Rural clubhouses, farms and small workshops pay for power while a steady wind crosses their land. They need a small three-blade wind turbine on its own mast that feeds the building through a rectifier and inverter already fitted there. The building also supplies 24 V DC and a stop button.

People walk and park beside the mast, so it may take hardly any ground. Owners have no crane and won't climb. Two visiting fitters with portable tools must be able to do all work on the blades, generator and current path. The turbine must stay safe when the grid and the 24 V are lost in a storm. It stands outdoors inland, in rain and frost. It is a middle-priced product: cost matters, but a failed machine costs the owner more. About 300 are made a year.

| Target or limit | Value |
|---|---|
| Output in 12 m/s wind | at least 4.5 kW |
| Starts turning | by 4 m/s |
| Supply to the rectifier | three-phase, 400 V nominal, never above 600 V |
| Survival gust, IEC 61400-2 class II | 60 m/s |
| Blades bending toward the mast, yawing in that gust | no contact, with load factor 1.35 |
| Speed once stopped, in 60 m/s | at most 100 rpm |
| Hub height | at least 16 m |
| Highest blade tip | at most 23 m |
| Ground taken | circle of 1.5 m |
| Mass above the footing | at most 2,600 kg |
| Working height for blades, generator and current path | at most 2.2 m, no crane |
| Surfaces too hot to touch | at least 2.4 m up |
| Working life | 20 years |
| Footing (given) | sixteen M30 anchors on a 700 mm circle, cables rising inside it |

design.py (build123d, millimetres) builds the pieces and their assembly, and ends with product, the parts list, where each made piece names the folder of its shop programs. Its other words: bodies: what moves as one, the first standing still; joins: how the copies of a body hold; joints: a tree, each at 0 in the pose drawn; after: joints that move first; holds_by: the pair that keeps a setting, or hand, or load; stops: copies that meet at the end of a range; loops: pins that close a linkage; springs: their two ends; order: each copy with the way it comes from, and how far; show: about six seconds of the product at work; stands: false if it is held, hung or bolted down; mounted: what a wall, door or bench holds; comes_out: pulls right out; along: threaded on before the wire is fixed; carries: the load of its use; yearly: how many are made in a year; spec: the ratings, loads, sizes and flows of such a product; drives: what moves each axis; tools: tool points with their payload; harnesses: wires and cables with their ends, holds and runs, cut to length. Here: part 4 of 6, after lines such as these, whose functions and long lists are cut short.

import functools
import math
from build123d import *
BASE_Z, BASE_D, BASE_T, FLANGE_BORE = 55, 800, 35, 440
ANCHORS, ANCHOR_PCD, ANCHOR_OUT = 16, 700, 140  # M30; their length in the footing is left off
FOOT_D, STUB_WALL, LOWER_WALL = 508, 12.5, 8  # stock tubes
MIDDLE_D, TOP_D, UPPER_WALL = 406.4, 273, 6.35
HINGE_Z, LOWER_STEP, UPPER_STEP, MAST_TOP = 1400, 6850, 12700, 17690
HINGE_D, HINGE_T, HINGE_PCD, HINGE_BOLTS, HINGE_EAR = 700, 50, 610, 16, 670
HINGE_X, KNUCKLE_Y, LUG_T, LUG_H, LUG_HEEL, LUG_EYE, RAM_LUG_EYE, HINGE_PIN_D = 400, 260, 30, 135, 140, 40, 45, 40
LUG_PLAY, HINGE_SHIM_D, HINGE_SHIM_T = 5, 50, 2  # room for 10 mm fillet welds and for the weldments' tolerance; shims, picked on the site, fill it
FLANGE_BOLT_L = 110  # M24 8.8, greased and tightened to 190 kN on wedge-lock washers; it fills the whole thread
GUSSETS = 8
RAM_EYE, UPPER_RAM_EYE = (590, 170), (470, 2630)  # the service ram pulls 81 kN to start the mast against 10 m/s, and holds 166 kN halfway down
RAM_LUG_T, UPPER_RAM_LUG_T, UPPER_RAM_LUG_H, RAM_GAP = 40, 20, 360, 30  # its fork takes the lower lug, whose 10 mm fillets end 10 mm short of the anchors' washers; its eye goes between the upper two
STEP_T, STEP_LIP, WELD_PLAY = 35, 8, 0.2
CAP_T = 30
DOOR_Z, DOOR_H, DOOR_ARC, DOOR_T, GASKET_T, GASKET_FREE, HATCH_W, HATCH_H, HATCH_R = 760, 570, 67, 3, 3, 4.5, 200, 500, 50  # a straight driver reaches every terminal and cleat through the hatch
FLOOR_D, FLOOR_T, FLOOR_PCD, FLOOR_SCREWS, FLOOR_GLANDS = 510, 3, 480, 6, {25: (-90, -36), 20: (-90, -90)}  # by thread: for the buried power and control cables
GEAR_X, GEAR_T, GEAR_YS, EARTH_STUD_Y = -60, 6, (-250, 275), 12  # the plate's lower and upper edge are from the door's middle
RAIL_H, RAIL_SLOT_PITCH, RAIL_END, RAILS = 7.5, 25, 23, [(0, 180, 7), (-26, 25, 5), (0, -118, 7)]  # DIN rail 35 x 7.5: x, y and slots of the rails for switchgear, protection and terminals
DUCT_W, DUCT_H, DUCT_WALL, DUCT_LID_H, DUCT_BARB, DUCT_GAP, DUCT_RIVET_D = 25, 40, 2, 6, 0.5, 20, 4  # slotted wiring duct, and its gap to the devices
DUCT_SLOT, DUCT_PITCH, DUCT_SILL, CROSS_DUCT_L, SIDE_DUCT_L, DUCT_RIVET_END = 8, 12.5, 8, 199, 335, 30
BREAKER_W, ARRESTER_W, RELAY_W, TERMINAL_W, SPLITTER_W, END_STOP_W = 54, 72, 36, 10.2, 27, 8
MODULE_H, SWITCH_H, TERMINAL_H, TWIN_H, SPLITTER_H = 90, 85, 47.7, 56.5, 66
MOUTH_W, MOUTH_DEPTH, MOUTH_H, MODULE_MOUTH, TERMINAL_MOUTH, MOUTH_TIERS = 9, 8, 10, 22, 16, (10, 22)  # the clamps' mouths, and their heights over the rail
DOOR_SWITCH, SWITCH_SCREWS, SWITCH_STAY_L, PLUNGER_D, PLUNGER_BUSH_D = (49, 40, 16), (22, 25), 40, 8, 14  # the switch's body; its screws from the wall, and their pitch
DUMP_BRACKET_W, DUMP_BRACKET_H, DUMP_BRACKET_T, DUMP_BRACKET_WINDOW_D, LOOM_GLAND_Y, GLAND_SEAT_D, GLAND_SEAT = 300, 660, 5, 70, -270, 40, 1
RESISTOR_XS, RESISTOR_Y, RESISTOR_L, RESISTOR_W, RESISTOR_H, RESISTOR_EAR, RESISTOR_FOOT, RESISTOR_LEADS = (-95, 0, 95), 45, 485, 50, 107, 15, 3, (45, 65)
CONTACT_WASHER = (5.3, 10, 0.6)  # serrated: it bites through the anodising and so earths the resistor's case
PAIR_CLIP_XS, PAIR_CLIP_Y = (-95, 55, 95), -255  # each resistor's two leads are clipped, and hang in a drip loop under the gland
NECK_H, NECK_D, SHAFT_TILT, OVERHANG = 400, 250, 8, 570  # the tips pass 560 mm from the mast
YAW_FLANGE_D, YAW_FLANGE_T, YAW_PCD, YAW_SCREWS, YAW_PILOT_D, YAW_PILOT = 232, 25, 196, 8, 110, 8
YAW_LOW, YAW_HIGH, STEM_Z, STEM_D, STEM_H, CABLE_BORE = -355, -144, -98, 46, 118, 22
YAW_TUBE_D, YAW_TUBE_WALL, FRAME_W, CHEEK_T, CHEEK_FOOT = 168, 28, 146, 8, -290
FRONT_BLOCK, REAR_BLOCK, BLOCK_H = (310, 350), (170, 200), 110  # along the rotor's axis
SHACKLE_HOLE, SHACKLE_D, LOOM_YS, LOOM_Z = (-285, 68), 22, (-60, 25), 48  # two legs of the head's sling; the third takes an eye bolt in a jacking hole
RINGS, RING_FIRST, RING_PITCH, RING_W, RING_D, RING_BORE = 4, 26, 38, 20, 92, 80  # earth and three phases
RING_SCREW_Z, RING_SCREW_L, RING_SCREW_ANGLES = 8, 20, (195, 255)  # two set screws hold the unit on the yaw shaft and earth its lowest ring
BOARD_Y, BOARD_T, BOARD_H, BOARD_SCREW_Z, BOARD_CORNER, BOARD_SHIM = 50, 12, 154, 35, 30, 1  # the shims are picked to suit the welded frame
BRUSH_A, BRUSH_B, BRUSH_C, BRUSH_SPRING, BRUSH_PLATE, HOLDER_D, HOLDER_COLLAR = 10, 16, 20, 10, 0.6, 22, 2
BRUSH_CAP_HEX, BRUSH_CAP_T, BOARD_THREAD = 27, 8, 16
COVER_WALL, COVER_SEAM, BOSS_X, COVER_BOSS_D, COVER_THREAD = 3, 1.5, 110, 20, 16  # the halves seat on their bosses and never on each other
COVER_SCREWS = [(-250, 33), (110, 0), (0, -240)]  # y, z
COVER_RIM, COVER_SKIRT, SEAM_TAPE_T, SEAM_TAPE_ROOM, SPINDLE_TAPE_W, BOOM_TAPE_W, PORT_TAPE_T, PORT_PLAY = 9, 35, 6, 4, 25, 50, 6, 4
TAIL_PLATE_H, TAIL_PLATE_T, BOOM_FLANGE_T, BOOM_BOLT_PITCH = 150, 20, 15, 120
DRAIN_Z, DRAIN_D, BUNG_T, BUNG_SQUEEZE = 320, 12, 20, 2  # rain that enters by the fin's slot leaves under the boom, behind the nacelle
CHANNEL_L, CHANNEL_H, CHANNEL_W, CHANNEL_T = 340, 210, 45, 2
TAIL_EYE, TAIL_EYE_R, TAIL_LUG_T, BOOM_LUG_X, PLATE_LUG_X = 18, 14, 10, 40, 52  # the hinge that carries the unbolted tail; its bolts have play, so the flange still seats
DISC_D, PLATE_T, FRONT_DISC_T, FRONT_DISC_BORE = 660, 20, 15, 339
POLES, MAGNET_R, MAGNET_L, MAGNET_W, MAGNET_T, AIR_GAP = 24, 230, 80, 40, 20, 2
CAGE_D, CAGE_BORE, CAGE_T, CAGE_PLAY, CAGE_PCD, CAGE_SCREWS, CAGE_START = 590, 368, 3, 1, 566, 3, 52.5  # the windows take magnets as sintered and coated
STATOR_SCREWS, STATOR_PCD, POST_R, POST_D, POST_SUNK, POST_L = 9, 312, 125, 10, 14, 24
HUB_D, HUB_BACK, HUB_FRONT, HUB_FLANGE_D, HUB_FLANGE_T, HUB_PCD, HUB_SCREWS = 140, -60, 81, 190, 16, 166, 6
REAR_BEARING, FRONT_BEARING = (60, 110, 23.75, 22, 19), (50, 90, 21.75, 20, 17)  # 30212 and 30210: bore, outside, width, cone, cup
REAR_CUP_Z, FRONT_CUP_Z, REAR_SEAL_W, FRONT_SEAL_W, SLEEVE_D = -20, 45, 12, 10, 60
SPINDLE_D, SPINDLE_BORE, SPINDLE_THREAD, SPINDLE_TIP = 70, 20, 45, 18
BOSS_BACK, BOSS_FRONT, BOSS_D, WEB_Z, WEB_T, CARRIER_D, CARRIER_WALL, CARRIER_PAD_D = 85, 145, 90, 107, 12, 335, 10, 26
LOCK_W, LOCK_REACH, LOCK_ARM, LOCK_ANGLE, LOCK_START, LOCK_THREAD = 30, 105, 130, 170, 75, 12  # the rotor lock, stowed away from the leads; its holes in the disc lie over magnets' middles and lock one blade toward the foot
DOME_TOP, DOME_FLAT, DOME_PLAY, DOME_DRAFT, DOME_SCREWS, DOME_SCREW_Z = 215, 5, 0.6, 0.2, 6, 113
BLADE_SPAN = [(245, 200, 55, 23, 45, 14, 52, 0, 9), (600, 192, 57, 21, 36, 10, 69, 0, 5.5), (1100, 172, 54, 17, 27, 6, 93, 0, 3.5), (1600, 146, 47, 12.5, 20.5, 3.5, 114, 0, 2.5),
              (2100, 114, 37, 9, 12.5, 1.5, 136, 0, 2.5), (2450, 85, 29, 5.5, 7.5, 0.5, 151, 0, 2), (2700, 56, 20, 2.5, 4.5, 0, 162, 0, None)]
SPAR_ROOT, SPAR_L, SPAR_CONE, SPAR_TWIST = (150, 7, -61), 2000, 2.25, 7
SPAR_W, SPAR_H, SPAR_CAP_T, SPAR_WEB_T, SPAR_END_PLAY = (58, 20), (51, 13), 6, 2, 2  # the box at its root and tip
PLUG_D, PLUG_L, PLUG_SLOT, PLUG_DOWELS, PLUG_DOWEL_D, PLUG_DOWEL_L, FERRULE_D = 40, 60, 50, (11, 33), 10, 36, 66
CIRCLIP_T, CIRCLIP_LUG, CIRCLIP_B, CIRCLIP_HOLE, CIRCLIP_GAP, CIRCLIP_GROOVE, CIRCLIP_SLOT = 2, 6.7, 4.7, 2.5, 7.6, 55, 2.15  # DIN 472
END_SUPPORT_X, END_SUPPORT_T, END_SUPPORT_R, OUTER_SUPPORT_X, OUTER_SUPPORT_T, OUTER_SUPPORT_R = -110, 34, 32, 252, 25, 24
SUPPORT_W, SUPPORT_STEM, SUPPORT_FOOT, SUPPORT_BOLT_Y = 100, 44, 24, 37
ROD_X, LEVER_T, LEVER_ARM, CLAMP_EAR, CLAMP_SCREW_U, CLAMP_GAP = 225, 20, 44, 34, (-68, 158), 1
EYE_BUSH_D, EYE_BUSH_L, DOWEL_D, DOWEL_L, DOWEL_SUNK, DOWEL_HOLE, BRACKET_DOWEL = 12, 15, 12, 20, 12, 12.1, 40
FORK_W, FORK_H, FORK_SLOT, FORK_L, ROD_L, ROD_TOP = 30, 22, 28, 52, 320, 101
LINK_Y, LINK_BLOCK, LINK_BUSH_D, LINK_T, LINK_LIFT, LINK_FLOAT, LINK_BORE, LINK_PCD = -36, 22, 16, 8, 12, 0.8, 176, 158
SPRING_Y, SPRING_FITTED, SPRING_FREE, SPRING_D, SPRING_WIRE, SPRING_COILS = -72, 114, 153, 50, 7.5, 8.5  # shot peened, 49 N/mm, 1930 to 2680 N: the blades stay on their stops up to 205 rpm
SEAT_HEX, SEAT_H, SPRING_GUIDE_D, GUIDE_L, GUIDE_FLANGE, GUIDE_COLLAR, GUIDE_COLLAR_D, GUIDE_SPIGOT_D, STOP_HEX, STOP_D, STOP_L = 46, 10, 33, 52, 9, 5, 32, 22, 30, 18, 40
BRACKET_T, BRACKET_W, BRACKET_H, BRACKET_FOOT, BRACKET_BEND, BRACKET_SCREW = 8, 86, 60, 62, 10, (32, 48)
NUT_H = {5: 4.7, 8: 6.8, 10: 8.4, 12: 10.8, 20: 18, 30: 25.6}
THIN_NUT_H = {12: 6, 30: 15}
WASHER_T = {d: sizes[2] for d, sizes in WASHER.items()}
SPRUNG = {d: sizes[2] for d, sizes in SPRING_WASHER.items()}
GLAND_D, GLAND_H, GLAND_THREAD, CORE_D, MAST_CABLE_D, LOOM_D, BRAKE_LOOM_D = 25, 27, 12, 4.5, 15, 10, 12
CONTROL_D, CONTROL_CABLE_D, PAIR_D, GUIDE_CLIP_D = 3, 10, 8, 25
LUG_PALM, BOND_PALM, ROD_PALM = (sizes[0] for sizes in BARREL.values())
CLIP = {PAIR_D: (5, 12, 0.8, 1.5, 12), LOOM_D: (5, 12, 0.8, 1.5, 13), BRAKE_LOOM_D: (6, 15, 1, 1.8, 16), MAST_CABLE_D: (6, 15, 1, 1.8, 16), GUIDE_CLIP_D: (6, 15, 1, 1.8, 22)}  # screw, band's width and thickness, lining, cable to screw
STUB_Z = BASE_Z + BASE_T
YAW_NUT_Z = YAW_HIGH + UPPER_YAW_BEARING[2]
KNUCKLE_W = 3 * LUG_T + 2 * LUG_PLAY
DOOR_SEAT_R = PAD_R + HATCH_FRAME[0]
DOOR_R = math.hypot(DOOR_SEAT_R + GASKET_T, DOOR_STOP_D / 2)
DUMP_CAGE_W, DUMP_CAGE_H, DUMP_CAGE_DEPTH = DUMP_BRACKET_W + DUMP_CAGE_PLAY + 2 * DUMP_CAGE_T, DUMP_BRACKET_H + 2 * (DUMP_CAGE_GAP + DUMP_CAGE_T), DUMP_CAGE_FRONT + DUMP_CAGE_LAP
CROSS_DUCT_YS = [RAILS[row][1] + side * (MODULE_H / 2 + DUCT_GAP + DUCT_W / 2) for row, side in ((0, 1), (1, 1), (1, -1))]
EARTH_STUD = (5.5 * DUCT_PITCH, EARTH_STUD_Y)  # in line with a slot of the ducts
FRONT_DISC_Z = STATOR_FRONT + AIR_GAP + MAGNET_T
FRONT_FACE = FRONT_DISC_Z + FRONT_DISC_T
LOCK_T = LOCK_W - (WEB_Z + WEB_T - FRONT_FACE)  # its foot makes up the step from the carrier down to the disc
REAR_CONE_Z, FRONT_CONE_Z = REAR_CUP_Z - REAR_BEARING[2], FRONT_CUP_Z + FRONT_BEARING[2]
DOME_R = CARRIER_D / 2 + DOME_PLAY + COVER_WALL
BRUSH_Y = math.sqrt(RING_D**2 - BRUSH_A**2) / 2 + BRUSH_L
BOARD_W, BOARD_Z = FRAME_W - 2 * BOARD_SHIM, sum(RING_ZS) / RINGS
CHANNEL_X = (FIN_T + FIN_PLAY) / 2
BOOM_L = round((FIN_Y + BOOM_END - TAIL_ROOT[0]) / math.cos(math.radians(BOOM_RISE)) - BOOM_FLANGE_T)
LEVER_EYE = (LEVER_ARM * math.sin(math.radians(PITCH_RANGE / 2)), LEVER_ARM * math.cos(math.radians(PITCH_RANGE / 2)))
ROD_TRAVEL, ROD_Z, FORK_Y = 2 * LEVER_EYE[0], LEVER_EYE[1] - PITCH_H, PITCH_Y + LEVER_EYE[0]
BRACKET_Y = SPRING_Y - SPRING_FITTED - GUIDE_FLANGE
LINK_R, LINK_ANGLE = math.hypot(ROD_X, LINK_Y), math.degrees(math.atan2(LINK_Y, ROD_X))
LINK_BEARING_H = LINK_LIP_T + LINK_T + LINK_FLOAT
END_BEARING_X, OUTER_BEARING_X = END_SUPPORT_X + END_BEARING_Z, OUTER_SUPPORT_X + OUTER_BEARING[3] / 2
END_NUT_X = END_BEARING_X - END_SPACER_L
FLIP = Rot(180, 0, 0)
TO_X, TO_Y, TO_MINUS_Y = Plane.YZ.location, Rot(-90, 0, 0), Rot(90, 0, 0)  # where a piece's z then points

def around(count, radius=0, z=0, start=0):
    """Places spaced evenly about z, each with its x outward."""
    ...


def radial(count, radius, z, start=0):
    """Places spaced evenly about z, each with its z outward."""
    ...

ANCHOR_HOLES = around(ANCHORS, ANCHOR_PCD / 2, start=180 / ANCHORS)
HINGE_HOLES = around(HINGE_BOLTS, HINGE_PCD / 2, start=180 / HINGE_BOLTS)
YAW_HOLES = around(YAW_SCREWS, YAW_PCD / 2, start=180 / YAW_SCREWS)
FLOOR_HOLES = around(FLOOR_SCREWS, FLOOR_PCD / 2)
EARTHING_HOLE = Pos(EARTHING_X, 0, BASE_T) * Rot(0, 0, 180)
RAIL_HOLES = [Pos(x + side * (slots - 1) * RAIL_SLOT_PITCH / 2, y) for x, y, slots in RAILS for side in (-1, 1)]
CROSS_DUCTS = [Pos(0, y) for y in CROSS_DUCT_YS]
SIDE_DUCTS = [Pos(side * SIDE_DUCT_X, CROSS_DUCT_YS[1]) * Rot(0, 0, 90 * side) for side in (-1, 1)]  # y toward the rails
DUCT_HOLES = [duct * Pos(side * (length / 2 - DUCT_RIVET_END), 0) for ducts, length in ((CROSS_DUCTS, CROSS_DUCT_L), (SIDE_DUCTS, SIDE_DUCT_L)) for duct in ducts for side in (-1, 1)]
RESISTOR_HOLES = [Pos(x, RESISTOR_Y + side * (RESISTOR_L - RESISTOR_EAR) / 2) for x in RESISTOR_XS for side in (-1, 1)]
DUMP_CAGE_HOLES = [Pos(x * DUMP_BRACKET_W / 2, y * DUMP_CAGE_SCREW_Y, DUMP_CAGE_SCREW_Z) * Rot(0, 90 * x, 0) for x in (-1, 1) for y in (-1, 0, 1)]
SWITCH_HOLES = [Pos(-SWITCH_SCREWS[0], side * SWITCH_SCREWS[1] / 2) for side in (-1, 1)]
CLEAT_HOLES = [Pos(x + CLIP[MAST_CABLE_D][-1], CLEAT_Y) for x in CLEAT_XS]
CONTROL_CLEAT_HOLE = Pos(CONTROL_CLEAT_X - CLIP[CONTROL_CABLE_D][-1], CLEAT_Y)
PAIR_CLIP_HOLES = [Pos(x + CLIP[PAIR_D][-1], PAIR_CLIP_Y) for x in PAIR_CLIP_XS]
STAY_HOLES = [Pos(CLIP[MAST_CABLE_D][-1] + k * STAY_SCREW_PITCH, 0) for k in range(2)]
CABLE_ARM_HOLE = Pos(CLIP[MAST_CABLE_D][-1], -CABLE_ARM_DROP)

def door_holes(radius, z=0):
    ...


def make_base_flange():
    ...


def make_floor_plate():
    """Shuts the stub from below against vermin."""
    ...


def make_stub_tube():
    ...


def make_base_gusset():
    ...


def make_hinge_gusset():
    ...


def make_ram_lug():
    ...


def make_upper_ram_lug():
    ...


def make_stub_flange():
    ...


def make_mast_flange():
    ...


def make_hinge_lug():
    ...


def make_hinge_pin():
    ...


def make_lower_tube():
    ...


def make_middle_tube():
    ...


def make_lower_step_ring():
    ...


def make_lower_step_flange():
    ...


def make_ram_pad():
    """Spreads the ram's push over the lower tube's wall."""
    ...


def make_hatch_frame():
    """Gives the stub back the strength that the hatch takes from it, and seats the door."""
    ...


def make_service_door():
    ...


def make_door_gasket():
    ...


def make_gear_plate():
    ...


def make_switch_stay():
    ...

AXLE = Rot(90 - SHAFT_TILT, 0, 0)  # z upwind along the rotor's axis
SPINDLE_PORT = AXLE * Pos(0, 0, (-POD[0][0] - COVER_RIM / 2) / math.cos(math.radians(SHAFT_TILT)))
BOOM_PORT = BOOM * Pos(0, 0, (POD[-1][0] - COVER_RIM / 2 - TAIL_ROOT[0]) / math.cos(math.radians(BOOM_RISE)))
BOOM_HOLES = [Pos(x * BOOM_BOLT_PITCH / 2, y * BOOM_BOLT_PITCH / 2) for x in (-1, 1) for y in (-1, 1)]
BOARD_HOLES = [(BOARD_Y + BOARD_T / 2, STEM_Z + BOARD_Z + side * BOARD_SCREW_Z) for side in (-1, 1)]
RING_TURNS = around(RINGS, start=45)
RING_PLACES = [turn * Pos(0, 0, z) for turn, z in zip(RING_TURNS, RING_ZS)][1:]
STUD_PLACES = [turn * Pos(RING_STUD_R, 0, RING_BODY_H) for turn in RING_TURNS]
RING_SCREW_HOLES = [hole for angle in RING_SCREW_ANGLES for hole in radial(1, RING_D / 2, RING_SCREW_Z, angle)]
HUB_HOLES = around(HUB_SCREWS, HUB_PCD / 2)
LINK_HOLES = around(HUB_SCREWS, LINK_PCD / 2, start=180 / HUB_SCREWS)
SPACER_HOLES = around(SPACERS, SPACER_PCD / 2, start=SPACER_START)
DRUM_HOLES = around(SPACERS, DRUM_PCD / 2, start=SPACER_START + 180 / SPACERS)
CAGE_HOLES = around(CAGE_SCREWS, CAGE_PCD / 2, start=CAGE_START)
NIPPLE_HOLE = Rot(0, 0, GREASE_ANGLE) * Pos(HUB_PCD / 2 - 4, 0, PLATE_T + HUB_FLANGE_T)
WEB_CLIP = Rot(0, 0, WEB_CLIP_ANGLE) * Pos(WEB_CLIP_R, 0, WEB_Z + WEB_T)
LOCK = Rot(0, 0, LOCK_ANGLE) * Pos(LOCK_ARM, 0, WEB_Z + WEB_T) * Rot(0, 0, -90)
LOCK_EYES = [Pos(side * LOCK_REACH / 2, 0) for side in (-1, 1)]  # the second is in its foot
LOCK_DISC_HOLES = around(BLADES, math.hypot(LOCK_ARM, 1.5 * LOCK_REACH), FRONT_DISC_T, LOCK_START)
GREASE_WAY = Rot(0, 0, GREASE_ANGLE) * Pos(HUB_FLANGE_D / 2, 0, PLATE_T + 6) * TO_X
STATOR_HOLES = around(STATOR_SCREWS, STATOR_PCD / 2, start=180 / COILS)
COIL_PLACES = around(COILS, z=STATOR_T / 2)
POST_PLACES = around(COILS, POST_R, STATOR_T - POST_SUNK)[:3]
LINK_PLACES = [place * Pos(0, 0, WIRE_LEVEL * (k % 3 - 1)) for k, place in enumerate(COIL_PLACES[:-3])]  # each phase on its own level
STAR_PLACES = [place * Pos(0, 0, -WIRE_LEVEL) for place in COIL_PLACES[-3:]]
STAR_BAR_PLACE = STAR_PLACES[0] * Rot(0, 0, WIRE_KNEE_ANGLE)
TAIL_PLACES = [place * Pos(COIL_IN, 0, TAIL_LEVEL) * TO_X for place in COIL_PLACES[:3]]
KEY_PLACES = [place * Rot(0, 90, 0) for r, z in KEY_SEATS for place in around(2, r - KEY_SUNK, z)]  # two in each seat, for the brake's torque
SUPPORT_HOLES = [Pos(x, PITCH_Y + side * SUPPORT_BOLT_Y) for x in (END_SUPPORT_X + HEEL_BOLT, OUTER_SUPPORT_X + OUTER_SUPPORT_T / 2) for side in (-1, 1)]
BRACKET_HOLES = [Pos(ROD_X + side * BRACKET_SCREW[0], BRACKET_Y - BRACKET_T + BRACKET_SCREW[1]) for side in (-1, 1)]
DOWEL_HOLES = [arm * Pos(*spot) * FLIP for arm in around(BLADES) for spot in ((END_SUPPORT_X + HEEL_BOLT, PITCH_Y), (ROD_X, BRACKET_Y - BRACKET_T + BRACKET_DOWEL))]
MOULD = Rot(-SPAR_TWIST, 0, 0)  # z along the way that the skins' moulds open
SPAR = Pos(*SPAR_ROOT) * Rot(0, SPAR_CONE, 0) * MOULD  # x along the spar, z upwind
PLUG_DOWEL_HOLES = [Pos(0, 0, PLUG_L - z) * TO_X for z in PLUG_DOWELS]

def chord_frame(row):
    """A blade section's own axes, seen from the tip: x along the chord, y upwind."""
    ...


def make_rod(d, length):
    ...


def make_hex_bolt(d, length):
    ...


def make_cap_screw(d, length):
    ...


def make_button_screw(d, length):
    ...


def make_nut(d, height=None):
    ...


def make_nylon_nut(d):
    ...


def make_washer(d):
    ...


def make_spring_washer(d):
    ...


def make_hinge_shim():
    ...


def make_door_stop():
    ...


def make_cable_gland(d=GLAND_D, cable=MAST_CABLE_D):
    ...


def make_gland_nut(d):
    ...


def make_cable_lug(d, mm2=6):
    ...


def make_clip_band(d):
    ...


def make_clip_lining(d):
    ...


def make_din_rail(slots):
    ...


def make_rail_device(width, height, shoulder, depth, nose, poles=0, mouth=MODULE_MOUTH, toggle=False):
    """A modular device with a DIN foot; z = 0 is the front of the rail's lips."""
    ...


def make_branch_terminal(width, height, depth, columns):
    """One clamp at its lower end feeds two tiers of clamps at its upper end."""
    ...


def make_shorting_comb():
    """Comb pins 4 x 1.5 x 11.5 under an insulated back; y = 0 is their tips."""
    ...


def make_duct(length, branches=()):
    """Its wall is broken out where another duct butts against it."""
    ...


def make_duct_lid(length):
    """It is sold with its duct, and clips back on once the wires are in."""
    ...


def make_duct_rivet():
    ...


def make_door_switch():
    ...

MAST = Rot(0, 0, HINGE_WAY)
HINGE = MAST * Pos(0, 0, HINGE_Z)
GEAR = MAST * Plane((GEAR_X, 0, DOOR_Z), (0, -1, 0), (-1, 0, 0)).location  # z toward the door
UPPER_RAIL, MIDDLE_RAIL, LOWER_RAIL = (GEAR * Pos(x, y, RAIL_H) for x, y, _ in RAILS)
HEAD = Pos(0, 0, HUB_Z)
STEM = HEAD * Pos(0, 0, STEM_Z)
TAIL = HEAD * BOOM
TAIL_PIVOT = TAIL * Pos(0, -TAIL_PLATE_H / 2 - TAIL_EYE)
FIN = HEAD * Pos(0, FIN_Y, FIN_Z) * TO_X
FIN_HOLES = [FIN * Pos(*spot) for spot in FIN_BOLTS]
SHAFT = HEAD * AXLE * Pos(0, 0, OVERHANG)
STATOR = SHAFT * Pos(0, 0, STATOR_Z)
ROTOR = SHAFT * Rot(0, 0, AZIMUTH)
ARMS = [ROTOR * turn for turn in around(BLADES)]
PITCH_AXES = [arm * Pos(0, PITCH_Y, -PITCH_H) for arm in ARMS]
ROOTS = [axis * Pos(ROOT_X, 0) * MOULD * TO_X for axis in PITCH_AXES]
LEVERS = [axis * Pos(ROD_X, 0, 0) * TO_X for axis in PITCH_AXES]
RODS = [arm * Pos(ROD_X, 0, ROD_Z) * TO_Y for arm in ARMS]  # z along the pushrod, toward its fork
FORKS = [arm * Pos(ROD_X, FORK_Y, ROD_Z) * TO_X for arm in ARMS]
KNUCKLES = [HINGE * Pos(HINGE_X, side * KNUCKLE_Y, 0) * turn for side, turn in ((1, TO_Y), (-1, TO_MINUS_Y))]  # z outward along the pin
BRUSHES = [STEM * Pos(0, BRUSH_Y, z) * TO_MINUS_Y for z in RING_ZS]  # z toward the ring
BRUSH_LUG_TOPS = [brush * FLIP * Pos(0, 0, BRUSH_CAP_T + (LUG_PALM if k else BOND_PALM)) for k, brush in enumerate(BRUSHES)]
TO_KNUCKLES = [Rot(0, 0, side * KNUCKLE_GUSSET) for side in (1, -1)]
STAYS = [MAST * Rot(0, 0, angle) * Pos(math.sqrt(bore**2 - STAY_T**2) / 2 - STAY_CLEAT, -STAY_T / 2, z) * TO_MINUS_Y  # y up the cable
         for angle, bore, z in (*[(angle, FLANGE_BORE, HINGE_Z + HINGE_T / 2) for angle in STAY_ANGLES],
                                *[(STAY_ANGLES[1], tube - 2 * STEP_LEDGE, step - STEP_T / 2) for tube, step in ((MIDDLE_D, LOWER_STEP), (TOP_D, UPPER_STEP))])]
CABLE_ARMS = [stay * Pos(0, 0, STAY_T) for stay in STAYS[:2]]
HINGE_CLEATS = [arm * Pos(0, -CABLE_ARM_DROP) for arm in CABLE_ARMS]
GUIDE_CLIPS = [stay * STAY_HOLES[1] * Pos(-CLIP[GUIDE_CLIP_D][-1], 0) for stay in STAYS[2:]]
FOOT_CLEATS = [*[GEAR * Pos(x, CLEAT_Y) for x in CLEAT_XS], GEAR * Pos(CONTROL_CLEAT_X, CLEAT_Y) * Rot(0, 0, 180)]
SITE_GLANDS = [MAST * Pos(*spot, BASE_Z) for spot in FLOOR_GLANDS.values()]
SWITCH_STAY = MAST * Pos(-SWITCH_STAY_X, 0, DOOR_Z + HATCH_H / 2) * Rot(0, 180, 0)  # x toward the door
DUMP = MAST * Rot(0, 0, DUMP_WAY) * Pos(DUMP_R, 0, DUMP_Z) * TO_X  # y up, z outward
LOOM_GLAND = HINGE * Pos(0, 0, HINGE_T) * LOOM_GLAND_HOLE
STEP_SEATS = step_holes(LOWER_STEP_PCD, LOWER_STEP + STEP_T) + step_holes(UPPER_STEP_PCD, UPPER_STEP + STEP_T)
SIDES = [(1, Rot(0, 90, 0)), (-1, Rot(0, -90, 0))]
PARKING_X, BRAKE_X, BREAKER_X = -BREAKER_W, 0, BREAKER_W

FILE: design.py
LOOM_CLIPS = [*[HEAD * Plane((FRAME_W / 2, y, LOOM_Z), (0, 0, -1), (-1, 0, 0)).location for y in LOOM_YS], SHAFT * WEB_CLIP]
MIDDLE_ROW, RELAY_X, ARRESTER_X = RELAY_W + ARRESTER_W, -ARRESTER_W / 2, RELAY_W / 2
TERMINAL_WS = 3 * [TERMINAL_W] + 3 * [SPLITTER_W] + 6 * [TERMINAL_W]  # three for the resistors, three for the generator, earth, three outgoing phases, and the 24 V pair
TERMINALS = [LOWER_RAIL * Pos(sum(TERMINAL_WS[:k]) + (width - sum(TERMINAL_WS)) / 2, 0) for k, width in enumerate(TERMINAL_WS)]


def up(z):
    return Pos(0, 0, z)


def down(z):
    """At the height z, turned over."""
    return Pos(0, 0, z) * FLIP


def spread(*factors):
    """Every product of the given places, or lists of places, in turn."""
    places = [Location()]
    for factor in factors:
        places = [a * b for a in places for b in (factor if isinstance(factor, list) else [factor])]
    return places


def gusset_places(diameter, z, turn=TO_MINUS_Y, more=()):
    return spread(MAST, [*around(GUSSETS, start=180 / GUSSETS), *more], Pos(diameter / 2, 0, z), turn)


def spar_sides(turn, root, tip):
    """Two opposite sides of the spar's box, so far apart at its root and its tip."""
    return spread(SPAR, [Rot(turn, 0, 0), Rot(turn + 180, 0, 0)], up(root / 2), Rot(0, math.degrees(math.asin((root - tip) / 2 / SPAR_L)), 0))


def on_cheeks(x, spots):
    return [HEAD * Pos(side * x, y, z) * turn for side, turn in SIDES for y, z in spots]


FOOT_AT = {
    "Anchor rod": spread(MAST, ANCHOR_HOLES, up(ANCHOR_OUT)),
    "Levelling nut": spread(MAST, ANCHOR_HOLES, down(BASE_Z - WASHER_T[30])),
    "Levelling washer": spread(MAST, ANCHOR_HOLES, down(BASE_Z)),
    "Anchor washer": spread(MAST, ANCHOR_HOLES, up(STUB_Z)),
    "Anchor nut": spread(MAST, ANCHOR_HOLES, up(STUB_Z + WASHER_T[30])),
    "Anchor lock nut": spread(MAST, ANCHOR_HOLES, up(STUB_Z + WASHER_T[30] + NUT_H[30])),
    "Base flange": spread(MAST, up(BASE_Z)),
    "Floor plate": spread(MAST, up(BASE_Z)),
    "Floor screw": spread(MAST, FLOOR_HOLES, down(BASE_Z - FLOOR_T)),
    "Power gland": SITE_GLANDS[:1],
    "Power gland nut": spread(SITE_GLANDS[0], down(-FLOOR_T)),
    "Control gland": SITE_GLANDS[1:],
    "Control gland nut": spread(SITE_GLANDS[1], down(-FLOOR_T)),
    "Earthing lug": spread(MAST, up(BASE_Z), EARTHING_HOLE),
    "Earthing spring washer": spread(MAST, up(BASE_Z + ROD_PALM), EARTHING_HOLE),
    "Earthing bolt": spread(MAST, up(BASE_Z + ROD_PALM + SPRUNG[12]), EARTHING_HOLE),
    "Stub tube": spread(MAST, up(STUB_Z)),
    "Base gusset": gusset_places(FOOT_D, STUB_Z),
    "Ram lug": spread(MAST, up(STUB_Z), TO_MINUS_Y),
    "Stub flange": spread(HINGE, up(-HINGE_T)),
    "Stub gusset": gusset_places(FOOT_D, HINGE_Z - HINGE_T, TO_Y, more=TO_KNUCKLES),
    "Stub lug": spread(HINGE, [Pos(HINGE_X, y * KNUCKLE_Y + side * (LUG_T + LUG_PLAY), 0) for y in (1, -1) for side in (-1, 1)], TO_Y),
    "Hinge pin": spread(KNUCKLES, up(KNUCKLE_W / 2)),
    "Hinge shim": spread(KNUCKLES, [up(LUG_T / 2), down(-LUG_T / 2)], [up(0), up(LUG_PLAY - HINGE_SHIM_T)]),
    "Hinge pin washer": spread(KNUCKLES, down(-KNUCKLE_W / 2 - 0.2)),
    "Hinge pin nut": spread(KNUCKLES, down(-KNUCKLE_W / 2 - 0.2 - WASHER_T[30])),
    "Hatch frame": spread(MAST, up(DOOR_Z)),
    "Door gasket": spread(MAST, up(DOOR_Z)),
    "Door stop": spread(MAST, door_holes(DOOR_SEAT_R, DOOR_Z)),
    "Service door": spread(MAST, up(DOOR_Z)),
    "Door screw": spread(MAST, door_holes(DOOR_R + DOOR_T, DOOR_Z)),
    "Gear plate": [GEAR],
    "DIN rail": spread([UPPER_RAIL, LOWER_RAIL], up(-RAIL_H)),
    "Short DIN rail": spread(MIDDLE_RAIL, up(-RAIL_H)),
    "Rail screw": spread(GEAR, RAIL_HOLES, up(1)),
    "Cross duct": spread(GEAR, CROSS_DUCTS),
    "Side duct": spread(GEAR, SIDE_DUCTS),
    "Duct rivet": spread(GEAR, DUCT_HOLES, up(DUCT_WALL)),
    "Cross duct lid": spread(GEAR, CROSS_DUCTS, up(DUCT_H - DUCT_LID_H)),
    "Side duct lid": spread(GEAR, SIDE_DUCTS, up(DUCT_H - DUCT_LID_H)),
    "Surge arrester": spread(MIDDLE_RAIL, Pos(ARRESTER_X, 0)),
    "Brake contactor": spread(UPPER_RAIL, Pos(BRAKE_X, 0)),
    "Breaker": spread(UPPER_RAIL, Pos(BREAKER_X, 0)),
    "Parking switch": spread(UPPER_RAIL, Pos(PARKING_X, 0)),
    "Shorting comb": spread(UPPER_RAIL, Pos(PARKING_X, SWITCH_H / 2 - MOUTH_DEPTH, MODULE_MOUTH - MOUTH_H / 2)),
    "Overspeed relay": spread(MIDDLE_RAIL, Pos(RELAY_X, 0)),
    "Resistor terminal": spread(TERMINALS[:3], Rot(0, 0, 180)),
    "Distribution block": TERMINALS[3:6],
    "Earth terminal": spread(TERMINALS[6], Rot(0, 0, 180)),
    "Rail terminal": TERMINALS[7:10],
    "Control terminal": TERMINALS[10:],
    "End stop": [stop for rail, row in ((UPPER_RAIL, 3 * BREAKER_W), (MIDDLE_RAIL, MIDDLE_ROW), (LOWER_RAIL, sum(TERMINAL_WS))) for stop in spread(rail, around(2, (row + END_STOP_W) / 2))],
    "Switch stay": [SWITCH_STAY],
    "Door switch": [SWITCH_STAY],
    "Door switch screw": spread(SWITCH_STAY, SWITCH_HOLES, up(DOOR_SWITCH[2])),
    "Loom cleat": FOOT_CLEATS[:1],
    "Loom cleat lining": FOOT_CLEATS[:1],
    "Cable cleat": FOOT_CLEATS[1:3],
    "Cleat lining": FOOT_CLEATS[1:3],
    "Cleat screw": spread(GEAR, CLEAT_HOLES, up(2 * CLIP[MAST_CABLE_D][2])),
    "Control cleat": FOOT_CLEATS[3:],
    "Control cleat lining": FOOT_CLEATS[3:],
    "Thread-locked cleat screw": spread(GEAR, CONTROL_CLEAT_HOLE, up(2 * CLIP[CONTROL_CABLE_D][2])),
    "Earth stud": spread(GEAR, Pos(*EARTH_STUD), down(-GEAR_T)),
    "Arrester lug": spread(GEAR, Pos(*EARTH_STUD), Rot(0, 0, 90)),
    "Earth lug": spread(GEAR, Pos(*EARTH_STUD), up(BOND_PALM), Rot(0, 0, -90)),
    "Earth washer": spread(GEAR, Pos(*EARTH_STUD), up(BOND_PALM + LUG_PALM)),
    "Earth spring washer": spread(GEAR, Pos(*EARTH_STUD), up(BOND_PALM + LUG_PALM + WASHER_T[10])),
    "Earth nut": spread(GEAR, Pos(*EARTH_STUD), up(BOND_PALM + LUG_PALM + WASHER_T[10] + SPRUNG[10])),
}
MAST_AT = {
    "Mast flange": [HINGE],
    "Flange washer": spread(HINGE, HINGE_HOLES, up(HINGE_T)),
    "Lower tube": spread(HINGE, up(HINGE_T)),
    "Mast gusset": gusset_places(FOOT_D, HINGE_Z + HINGE_T, more=TO_KNUCKLES),
    "Mast lug": spread(HINGE, [Pos(HINGE_X, y * KNUCKLE_Y, 0) for y in (1, -1)], TO_MINUS_Y),
    "Ram pad": spread(MAST, up(UPPER_RAM_EYE[1]), Rot(0, 0, 180)),
    "Upper ram lug": spread(MAST, up(UPPER_RAM_EYE[1]), [Pos(0, side * (RAM_GAP + UPPER_RAM_LUG_T) / 2) for side in (-1, 1)], TO_MINUS_Y),
    "Lower step ring": spread(MAST, up(LOWER_STEP - STEP_T)),
    "Lower step flange": spread(MAST, up(LOWER_STEP)),
    "Middle tube": spread(MAST, up(LOWER_STEP + STEP_T)),
    "Upper step ring": spread(MAST, up(UPPER_STEP - STEP_T)),
    "Upper step flange": spread(MAST, up(UPPER_STEP)),
    "Top tube": spread(MAST, up(UPPER_STEP + STEP_T)),
    "Step gusset": gusset_places(MIDDLE_D, LOWER_STEP + STEP_T) + gusset_places(TOP_D, UPPER_STEP + STEP_T),
    "Step washer": spread(MAST, STEP_SEATS),
    "Step bolt": spread(MAST, STEP_SEATS, up(WASHER_T[20])),
    "Cable stay": STAYS,
    "Cable arm": CABLE_ARMS,
    "Cable arm screw": spread(CABLE_ARMS, STAY_HOLES),
    "Loom stay cleat": HINGE_CLEATS[:1],
    "Loom stay cleat lining": HINGE_CLEATS[:1],
    "Stay cleat": HINGE_CLEATS[1:],
    "Stay cleat lining": HINGE_CLEATS[1:],
    "Guide clip": GUIDE_CLIPS,
    "Guide clip lining": GUIDE_CLIPS,
    "Stay screw": spread(spread(CABLE_ARMS, CABLE_ARM_HOLE) + spread(STAYS[2:], STAY_HOLES[1]), up(2 * CLIP[MAST_CABLE_D][2])),
    "Resistor bracket": [DUMP],
    "Loom gland": [LOOM_GLAND],
    "Brake resistor": spread(DUMP, [Pos(x, RESISTOR_Y) for x in RESISTOR_XS]),
    "Resistor lock washer": spread(DUMP, RESISTOR_HOLES, up(RESISTOR_FOOT)),
    "Resistor screw": spread(DUMP, RESISTOR_HOLES, up(RESISTOR_FOOT + CONTACT_WASHER[2])),
    "Resistor clip": spread(DUMP, [Pos(x, PAIR_CLIP_Y) for x in PAIR_CLIP_XS]),
    "Resistor clip lining": spread(DUMP, [Pos(x, PAIR_CLIP_Y) for x in PAIR_CLIP_XS]),
    "Thread-locked clip screw": spread(DUMP, PAIR_CLIP_HOLES, up(2 * CLIP[PAIR_D][2])),
    "Resistor cage": [DUMP],
    "Resistor cage washer": spread(DUMP, DUMP_CAGE_HOLES, up((DUMP_CAGE_W - DUMP_BRACKET_W) / 2)),
    "Resistor cage screw": spread(DUMP, DUMP_CAGE_HOLES, up((DUMP_CAGE_W - DUMP_BRACKET_W) / 2 + WASHER_T[5])),
    "Mast cap": [up(MAST_TOP - CAP_T)],
    "Yaw flange": [up(MAST_TOP)],
    "Yaw screw": spread(YAW_HOLES, up(MAST_TOP + YAW_FLANGE_T)),
    "Yaw shaft": [HEAD],
    "Cable gland": [down(MAST_TOP - YAW_PILOT)],
    "Cable grip": [down(MAST_TOP - YAW_PILOT - GLAND_H)],
    "Lower yaw bearing inner ring": spread(HEAD, up(YAW_LOW)),
    "Upper yaw bearing inner ring": spread(HEAD, up(YAW_HIGH)),
    "Yaw lock nut": spread(HEAD, up(YAW_NUT_Z)),
    "Slip ring body": [STEM],
    "Slip ring": spread(STEM, RING_PLACES),
    "Earth ring": spread(STEM, RING_TURNS[0]),
    "Ring set screw": spread(STEM, RING_TURNS[0], RING_SCREW_HOLES, up(RING_SCREW_L + (STEM_D - RING_D) / 2)),
    "Earth ring stud": spread(STEM, STUD_PLACES[0]),
    "Ring stud": spread(STEM, STUD_PLACES[1:]),
    "Ring stud nut": spread(STEM, [up(0), up(NUT_H[5] + LUG_PALM + SPRUNG[5])], STUD_PLACES),
    "Ring lug": spread(STEM, STUD_PLACES, up(NUT_H[5]), Rot(0, 0, 180)),
    "Ring spring washer": spread(STEM, STUD_PLACES, up(NUT_H[5] + LUG_PALM)),
}
HEAD_AT = {
    "Yaw tube": [HEAD],
    "Lower yaw bearing outer ring": spread(HEAD, up(YAW_LOW)),
    "Upper yaw bearing outer ring": spread(HEAD, up(YAW_HIGH)),
    "Frame cheek": spread(HEAD, TO_X, [up(side * (FRAME_W + CHEEK_T) / 2) for side in (1, -1)]),
    "Front spindle block": spread(HEAD, AXLE, up(FRONT_BLOCK[0])),
    "Rear spindle block": spread(HEAD, AXLE, up(REAR_BLOCK[0])),
    "Tail plate": [TAIL],
    "Cover boss": on_cheeks(FRAME_W / 2 + CHEEK_T, COVER_SCREWS),
    "Right nacelle cover": [HEAD],
    "Left nacelle cover": [HEAD],
    "Seam tape": [HEAD],
    "Spindle tape": spread(HEAD, SPINDLE_PORT, up(-SPINDLE_TAPE_W / 2)),
    "Boom tape": spread(HEAD, BOOM_PORT, up(-BOOM_TAPE_W / 2)),
    "Nacelle washer": on_cheeks(BOSS_X + COVER_WALL, COVER_SCREWS),
    "Nacelle screw": on_cheeks(BOSS_X + COVER_WALL + WASHER_T[6], COVER_SCREWS),
    "Brush board": spread(STEM, Pos(0, BOARD_Y, BOARD_Z), TO_Y),
    "Board shim": on_cheeks(BOARD_W / 2, BOARD_HOLES),
    "Board screw": on_cheeks(FRAME_W / 2 + CHEEK_T, BOARD_HOLES),
    "Brush holder": spread(BRUSHES, down(BRUSH_Y - BOARD_Y)),
    "Brush carbon": BRUSHES,
    "Brush spring": spread(BRUSHES, up(BRUSH_PLATE)),
    "Brush plate": BRUSHES,
    "Brush cap": spread(BRUSHES, FLIP),
    "Earth brush lug": spread(BRUSHES[0], down(-BRUSH_CAP_T)),
    "Brush lug": spread(BRUSHES[1:], down(-BRUSH_CAP_T)),
    "Brush spring washer": BRUSH_LUG_TOPS,
    "Brush screw": spread(BRUSH_LUG_TOPS, up(SPRUNG[5])),
    "Bonding lug": spread(TAIL, down(-TAIL_PLATE_T)),
    "Bonding spring washer": spread(TAIL, down(-TAIL_PLATE_T - BOND_PALM)),
    "Bonding screw": spread(TAIL, down(-TAIL_PLATE_T - BOND_PALM - SPRUNG[8])),
    "Loom clip": LOOM_CLIPS,
    "Loom clip lining": LOOM_CLIPS,
    "Loom screw": spread(LOOM_CLIPS, Pos(CLIP[LOOM_D][-1], 0, 2 * CLIP[LOOM_D][2])),
    "Boom flange": [TAIL],
    "Boom lug": spread(TAIL_PIVOT, [Pos(side * BOOM_LUG_X, 0) for side in (1, -1)]),
    "Tail plate lug": spread(TAIL_PIVOT, [Pos(side * PLATE_LUG_X, 0) for side in (1, -1)], Rot(0, 180, 0)),
    "Tail hinge bolt": [TAIL_PIVOT * Pos(side * (PLATE_LUG_X + TAIL_LUG_T / 2), 0) * turn for side, turn in SIDES],
    "Tail hinge nut": [TAIL_PIVOT * Pos(side * (BOOM_LUG_X - TAIL_LUG_T / 2), 0) * turn * FLIP for side, turn in SIDES],
    "Boom washer": spread(TAIL, BOOM_HOLES, up(BOOM_FLANGE_T)),
    "Boom bolt": spread(TAIL, BOOM_HOLES, up(BOOM_FLANGE_T + WASHER_T[12])),
    "Tail boom": spread(TAIL, up(BOOM_FLANGE_T)),
    "Boom bung": spread(TAIL, up(BOOM_FLANGE_T + DRAIN_Z - DRAIN_D / 2)),
    "Boom cap": spread(TAIL, around(2, z=BOOM_FLANGE_T + BOOM_L)),
    "Fin channel": spread(FIN, [up(CHANNEL_X), down(-CHANNEL_X)]),
    "Tail fin": [FIN],
    "Fin washer": spread(FIN_HOLES, [up(CHANNEL_X + CHANNEL_T), down(-CHANNEL_X - CHANNEL_T)]),
    "Fin bolt": spread(FIN_HOLES, up(CHANNEL_X + CHANNEL_T + WASHER_T[8])),
    "Fin nut": spread(FIN_HOLES, down(-CHANNEL_X - CHANNEL_T - WASHER_T[8])),
    "Spindle": [SHAFT],
    "Spindle key": spread(SHAFT, KEY_PLACES),
    "Spindle lock nut": spread(SHAFT, [up(BOSS_FRONT), down(REAR_BLOCK[0] - OVERHANG)]),
    "Lead bush": spread(SHAFT, [up(BOSS_FRONT), down(REAR_BLOCK[0] - OVERHANG)], up(SPINDLE_TIP)),
    "Rear bearing cone": spread(SHAFT, down(REAR_CUP_Z)),
    "Front bearing cone": spread(SHAFT, up(FRONT_CUP_Z)),
    "Bearing spacer": spread(SHAFT, up(REAR_CONE_Z + REAR_BEARING[3])),
    "Seal sleeve": spread(SHAFT, up(FRONT_CONE_Z)),
    "Stator carrier": [SHAFT],
    "Stator casting": [STATOR],
    "Coil": spread(STATOR, COIL_PLACES),
    "Coil link": spread(STATOR, LINK_PLACES),
    "Star link": spread(STATOR, STAR_PLACES),
    "Star bar": spread(STATOR, STAR_BAR_PLACE),
    "Phase tail": spread(STATOR, TAIL_PLACES),
    "Stator post": spread(STATOR, POST_PLACES),
    "Stator sleeve": spread(STATOR, STATOR_HOLES),
    "Post lug": [STATOR * post * up(POST_L) * Rot(0, 0, turn) for post, turn in zip(POST_PLACES, (140, 180, 220))],  # toward the carrier's window
    "Post spring washer": spread(STATOR, POST_PLACES, up(POST_L + LUG_PALM)),
    "Post screw": spread(STATOR, POST_PLACES, up(POST_L + LUG_PALM + SPRUNG[4])),
    "Stator washer": spread(STATOR, STATOR_HOLES, FLIP),
    "Stator screw": spread(STATOR, STATOR_HOLES, down(-WASHER_T[8])),
    "Rotor lock": spread(SHAFT, LOCK),
    "Lock screw": spread(SHAFT, LOCK, LOCK_EYES[0], up(LOCK_T)),
    "Lock foot screw": spread(SHAFT, LOCK, LOCK_EYES[1], up(LOCK_W)),
    "Nose dome": [SHAFT],
    "Dome washer": spread(SHAFT, radial(DOME_SCREWS, DOME_R, DOME_SCREW_Z)),
    "Dome screw": spread(SHAFT, radial(DOME_SCREWS, DOME_R + WASHER_T[6], DOME_SCREW_Z)),
}

ROTOR_AT = {
    "Hub": [ROTOR],
    "Rear bearing cup": spread(ROTOR, down(REAR_CUP_Z)),
    "Front bearing cup": spread(ROTOR, up(FRONT_CUP_Z)),
    "Rear seal": spread(ROTOR, down(HUB_BACK + 1 + REAR_SEAL_W)),  # lip outward: it keeps the rain out and lets spent grease pass
    "Front seal": spread(ROTOR, down(HUB_FRONT - 1)),
    "Hub plate": [ROTOR],
    "Dowel": spread(ROTOR, DOWEL_HOLES, up(-DOWEL_SUNK)),
    "Hub screw": spread(ROTOR, HUB_HOLES, up(PLATE_T + HUB_FLANGE_T)),
    "Grease nipple": spread(ROTOR, NIPPLE_HOLE),  # the gun reaches it through the carrier's windows, with the dome off
    "Grease plug": spread(ROTOR, GREASE_WAY),
    "Magnet cage": spread(ROTOR, [up(PLATE_T), up(FRONT_DISC_Z - CAGE_T)]),
    "Cage screw": spread(ROTOR, CAGE_HOLES, up(PLATE_T + CAGE_T)) + spread(ROTOR, CAGE_HOLES, down(FRONT_DISC_Z - CAGE_T)),
    "Magnet": spread(ROTOR, around(POLES, MAGNET_R, PLATE_T) + around(POLES, MAGNET_R, FRONT_DISC_Z - MAGNET_T)),  # poles alternate; north faces south across the stator
    "Magnet potting": spread(ROTOR, [up(PLATE_T + CAGE_T), down(FRONT_DISC_Z - CAGE_T)]),
    "Disc spacer": spread(ROTOR, SPACER_HOLES, up(PLATE_T)),
    "Spacer screw": spread(ROTOR, SPACER_HOLES, FLIP) + spread(ROTOR, SPACER_HOLES, up(FRONT_FACE)),
    "Front magnet disc": spread(ROTOR, up(FRONT_DISC_Z)),
    "Lock plug": spread(ROTOR, up(FRONT_DISC_Z), LOCK_DISC_HOLES),  # they keep the rain out of the rotor lock's threads
    "Hub cover": [ROTOR],
    "Hub cover washer": spread(ROTOR, DRUM_HOLES, up(FRONT_FACE + COVER_WALL)),
    "Hub cover screw": spread(ROTOR, DRUM_HOLES, up(FRONT_FACE + COVER_WALL + WASHER_T[6])),
    "End support": spread(PITCH_AXES, TO_X, up(END_SUPPORT_X)),
    "Outer support": spread(PITCH_AXES, TO_X, up(OUTER_SUPPORT_X)),
    "End bearing outer ring": spread(PITCH_AXES, TO_X, up(END_BEARING_X)),
    "End circlip": spread(PITCH_AXES, TO_X, up(END_BEARING_X - CIRCLIP_T)),
    "Outer bearing outer ring": spread(PITCH_AXES, TO_X, up(OUTER_BEARING_X)),
    "Support washer": spread(ARMS, SUPPORT_HOLES, down(-SUPPORT_FOOT)),
    "Support bolt": spread(ARMS, SUPPORT_HOLES, down(-SUPPORT_FOOT - WASHER_T[12])),
    "Spring bracket": spread(ARMS, Pos(ROD_X, BRACKET_Y - BRACKET_T), Rot(0, 180, 0)),
    "Bracket screw": spread(ARMS, BRACKET_HOLES, down(-BRACKET_T)),
    "Spring guide": spread(RODS, up(BRACKET_Y)),
    "Pitch spring": spread(RODS, up(SPRING_Y - SPRING_FITTED)),
    "Linkage washer": spread(ROTOR, up(-LINK_LIFT)),
    "Linkage bearing": spread(ROTOR, up(-LINK_LIFT - LINK_BEARING_H)),
    "Linkage screw washer": spread(ROTOR, LINK_HOLES, down(-LINK_LIFT - LINK_BEARING_H)),
    "Linkage screw": spread(ROTOR, LINK_HOLES, down(-LINK_LIFT - LINK_BEARING_H - WASHER_T[5])),
}
BLADE_AT = {
    "Blade face skin": PITCH_AXES,
    "Blade back skin": PITCH_AXES,
    "Spar cap": spread(PITCH_AXES, spar_sides(0, *SPAR_H)),
    "Spar web": spread(PITCH_AXES, spar_sides(90, *SPAR_W)),
    "Root spar": spread(PITCH_AXES, MOULD, TO_MINUS_Y),
    "Root ferrule": spread(ROOTS, up(1)),
    "End pin": ROOTS,
    "Root dowel": spread(ROOTS, PLUG_DOWEL_HOLES, up(-PLUG_DOWEL_L / 2)),
    "End bearing inner ring": spread(PITCH_AXES, TO_X, up(END_BEARING_X)),
    "End pin spacer": spread(PITCH_AXES, TO_X, up(END_NUT_X)),
    "End pin nut": spread(PITCH_AXES, TO_X, down(END_NUT_X)),
    "Outer bearing inner ring": spread(PITCH_AXES, TO_X, up(OUTER_BEARING_X)),
    "Pitch lever": LEVERS,
    "Eye bush": spread(LEVERS, Pos(*LEVER_EYE, -EYE_BUSH_L / 2)),
    "Outer pin": spread(LEVERS, up(LEVER_T / 2)),
    "Blade clamp": spread(LEVERS, chord_frame(BLADE_SPAN[0])),
    "Clamp screw": spread(LEVERS, chord_frame(BLADE_SPAN[0]), [Pos(u, -CLAMP_EAR) for u in CLAMP_SCREW_U], TO_MINUS_Y),
}
ROD_AT = {
    "Pushrod": spread(RODS, up(ROD_TOP)),
    "Rod fork": FORKS,
    "Fork pin": spread(FORKS, up(-FORK_W / 2)),
    "Fork washer": spread(FORKS, down(-FORK_W / 2)),
    "Fork nut": spread(FORKS, down(-FORK_W / 2 - WASHER_T[8])),
    "Link block": spread(ARMS, Pos(ROD_X, LINK_Y, ROD_Z)),
    "Link bush": spread(ARMS, Pos(ROD_X, LINK_Y, -LINK_LIFT - LINK_T - 1)),
    "Spring nut": spread(RODS, down(SPRING_Y)),
    "Stop sleeve": spread(RODS, up(BRACKET_Y - BRACKET_T)),
    "Jam nut": spread(RODS, [down(FORK_Y - FORK_L), up(LINK_Y + LINK_BLOCK / 2), down(LINK_Y - LINK_BLOCK / 2), up(SPRING_Y + SEAT_H), down(BRACKET_Y - BRACKET_T - SEAT_H)]),
}
AT = {
    **FOOT_AT, **MAST_AT, **HEAD_AT, **ROTOR_AT, **BLADE_AT, **ROD_AT,
    "Flange bolt": spread(HINGE, HINGE_HOLES, up(HINGE_T + WASHER_T[24])),
    "Linkage plate": spread(ROTOR, Rot(0, 0, LINK_ANGLE), up(-LINK_LIFT - LINK_FLOAT - LINK_T)),
}


def placed(name, piece):
    return [place * piece for place in AT[name]]


if __name__ == "__main__":
    assembly = Compound(children=[
        *placed("Anchor rod", make_rod(30, ANCHOR_OUT)),  # Anchor rod
        *placed("Levelling nut", make_nut(30)),  # Levelling nut
        *placed("Levelling washer", make_washer(30)),  # Levelling washer
        *placed("Anchor washer", make_washer(30)),  # Anchor washer
        *placed("Anchor nut", make_nut(30)),  # Anchor nut
        *placed("Anchor lock nut", make_nut(30, THIN_NUT_H[30])),  # Anchor lock nut
        *placed("Base flange", make_base_flange()),  # Base flange
        *placed("Floor plate", make_floor_plate()),  # Floor plate
        *placed("Floor screw", make_button_screw(6, 16)),  # Floor screw
        *placed("Power gland", make_cable_gland()),  # Power gland
        *placed("Power gland nut", make_gland_nut(25)),  # Power gland nut
        *placed("Control gland", make_cable_gland(20, CONTROL_CABLE_D)),  # Control gland
        *placed("Control gland nut", make_gland_nut(20)),  # Control gland nut
        *placed("Earthing lug", make_cable_lug(12, 50)),  # Earthing lug
        *placed("Earthing spring washer", make_spring_washer(12)),  # Earthing spring washer
        *placed("Earthing bolt", make_hex_bolt(12, 40)),  # Earthing bolt
        *placed("Stub tube", make_stub_tube()),  # Stub tube
        *placed("Base gusset", make_base_gusset()),  # Base gusset
        *placed("Ram lug", make_ram_lug()),  # Ram lug
        *placed("Stub flange", make_stub_flange()),  # Stub flange
        *placed("Stub gusset", make_hinge_gusset()),  # Stub gusset
        *placed("Stub lug", make_hinge_lug()),  # Stub lug
        *placed("Hinge pin", make_hinge_pin()),  # Hinge pin
        *placed("Hinge shim", make_hinge_shim()),  # Hinge shim
        *placed("Hinge pin washer", make_washer(30)),  # Hinge pin washer
        *placed("Hinge pin nut", make_nylon_nut(30)),  # Hinge pin nut
        *placed("Hatch frame", make_hatch_frame()),  # Hatch frame
        *placed("Door gasket", make_door_gasket()),  # Door gasket
        *placed("Door stop", make_door_stop()),  # Door stop
        *placed("Service door", make_service_door()),  # Service door
        *placed("Door screw", make_button_screw(6, 16)),  # Door screw
        *placed("Gear plate", make_gear_plate()),  # Gear plate
        *placed("DIN rail", make_din_rail(RAILS[0][2])),  # DIN rail
        *placed("Short DIN rail", make_din_rail(RAILS[1][2])),  # Short DIN rail
        *placed("Rail screw", make_button_screw(5, 8)),  # Rail screw
        *placed("Cross duct", make_duct(CROSS_DUCT_L)),  # Cross duct
        *placed("Side duct", make_duct(SIDE_DUCT_L, [y - CROSS_DUCT_YS[1] for y in CROSS_DUCT_YS])),  # Side duct
        *placed("Duct rivet", make_duct_rivet()),  # Duct rivet
        *placed("Cross duct lid", make_duct_lid(CROSS_DUCT_L)),  # Cross duct lid
        *placed("Side duct lid", make_duct_lid(SIDE_DUCT_L)),  # Side duct lid
        *placed("Surge arrester", make_rail_device(ARRESTER_W, MODULE_H, 44, 66, 45, 4)),  # Surge arrester
        *placed("Brake contactor", make_rail_device(BREAKER_W, SWITCH_H, 44, 86, 45, 4)),  # Brake contactor
        *placed("Breaker", make_rail_device(BREAKER_W, MODULE_H, 44, 68, 45, 4, toggle=True)),  # Breaker
        *placed("Parking switch", make_rail_device(BREAKER_W, SWITCH_H, 44, 68, 45, 3, toggle=True)),  # Parking switch
        *placed("Shorting comb", make_shorting_comb()),  # Shorting comb
        *placed("Overspeed relay", make_rail_device(RELAY_W, MODULE_H, 44, 66, 45, 4)),  # Overspeed relay
        *placed("Resistor terminal", make_branch_terminal(TERMINAL_W, TWIN_H, 47, 1)),  # Resistor terminal
        *placed("Distribution block", make_branch_terminal(SPLITTER_W, SPLITTER_H, 47, 3)),  # Distribution block
        *placed("Rail terminal", make_rail_device(TERMINAL_W, TERMINAL_H, 31.5, 42, 30, 1, TERMINAL_MOUTH)),  # Rail terminal
        *placed("Earth terminal", make_branch_terminal(TERMINAL_W, TWIN_H, 47, 1)),  # Earth terminal
        *placed("Control terminal", make_branch_terminal(TERMINAL_W, TWIN_H, 47, 1)),  # Control terminal
        *placed("End stop", make_rail_device(END_STOP_W, 45, 20, 28, 20)),  # End stop
        *placed("Switch stay", make_switch_stay()),  # Switch stay
        *placed("Door switch", make_door_switch()),  # Door switch
        *placed("Door switch screw", make_cap_screw(5, 25)),  # Door switch screw
        *placed("Cable cleat", make_clip_band(MAST_CABLE_D)),  # Cable cleat
        *placed("Cleat lining", make_clip_lining(MAST_CABLE_D)),  # Cleat lining
        *placed("Cleat screw", make_button_screw(6, 10)),  # Cleat screw
        *placed("Loom cleat", make_clip_band(BRAKE_LOOM_D)),  # Loom cleat
        *placed("Loom cleat lining", make_clip_lining(BRAKE_LOOM_D)),  # Loom cleat lining
        *placed("Control cleat", make_clip_band(CONTROL_CABLE_D)),  # Control cleat
        *placed("Control cleat lining", make_clip_lining(CONTROL_CABLE_D)),  # Control cleat lining
        *placed("Thread-locked cleat screw", make_button_screw(5, 8)),  # Thread-locked cleat screw
        *placed("Earth stud", make_hex_bolt(10, 35)),  # Earth stud
        *placed("Arrester lug", make_cable_lug(10, 16)),  # Arrester lug
        *placed("Earth lug", make_cable_lug(10)),  # Earth lug
        *placed("Earth washer", make_washer(10)),  # Earth washer
        *placed("Earth spring washer", make_spring_washer(10)),  # Earth spring washer
        *placed("Earth nut", make_nut(10)),  # Earth nut
        *placed("Flange washer", make_washer(24)),  # Flange washer
        *placed("Flange bolt", make_hex_bolt(24, FLANGE_BOLT_L)),  # Flange bolt
        *placed("Mast flange", make_mast_flange()),  # Mast flange
        *placed("Lower tube", make_lower_tube()),  # Lower tube
        *placed("Mast gusset", make_hinge_gusset()),  # Mast gusset
        *placed("Mast lug", make_hinge_lug()),  # Mast lug
        *placed("Ram pad", make_ram_pad()),  # Ram pad
        *placed("Upper ram lug", make_upper_ram_lug()),  # Upper ram lug
        *placed("Lower step ring", make_lower_step_ring()),  # Lower step ring
        *placed("Lower step flange", make_lower_step_flange()),  # Lower step flange
        *placed("Middle tube", make_middle_tube()),  # Middle tube
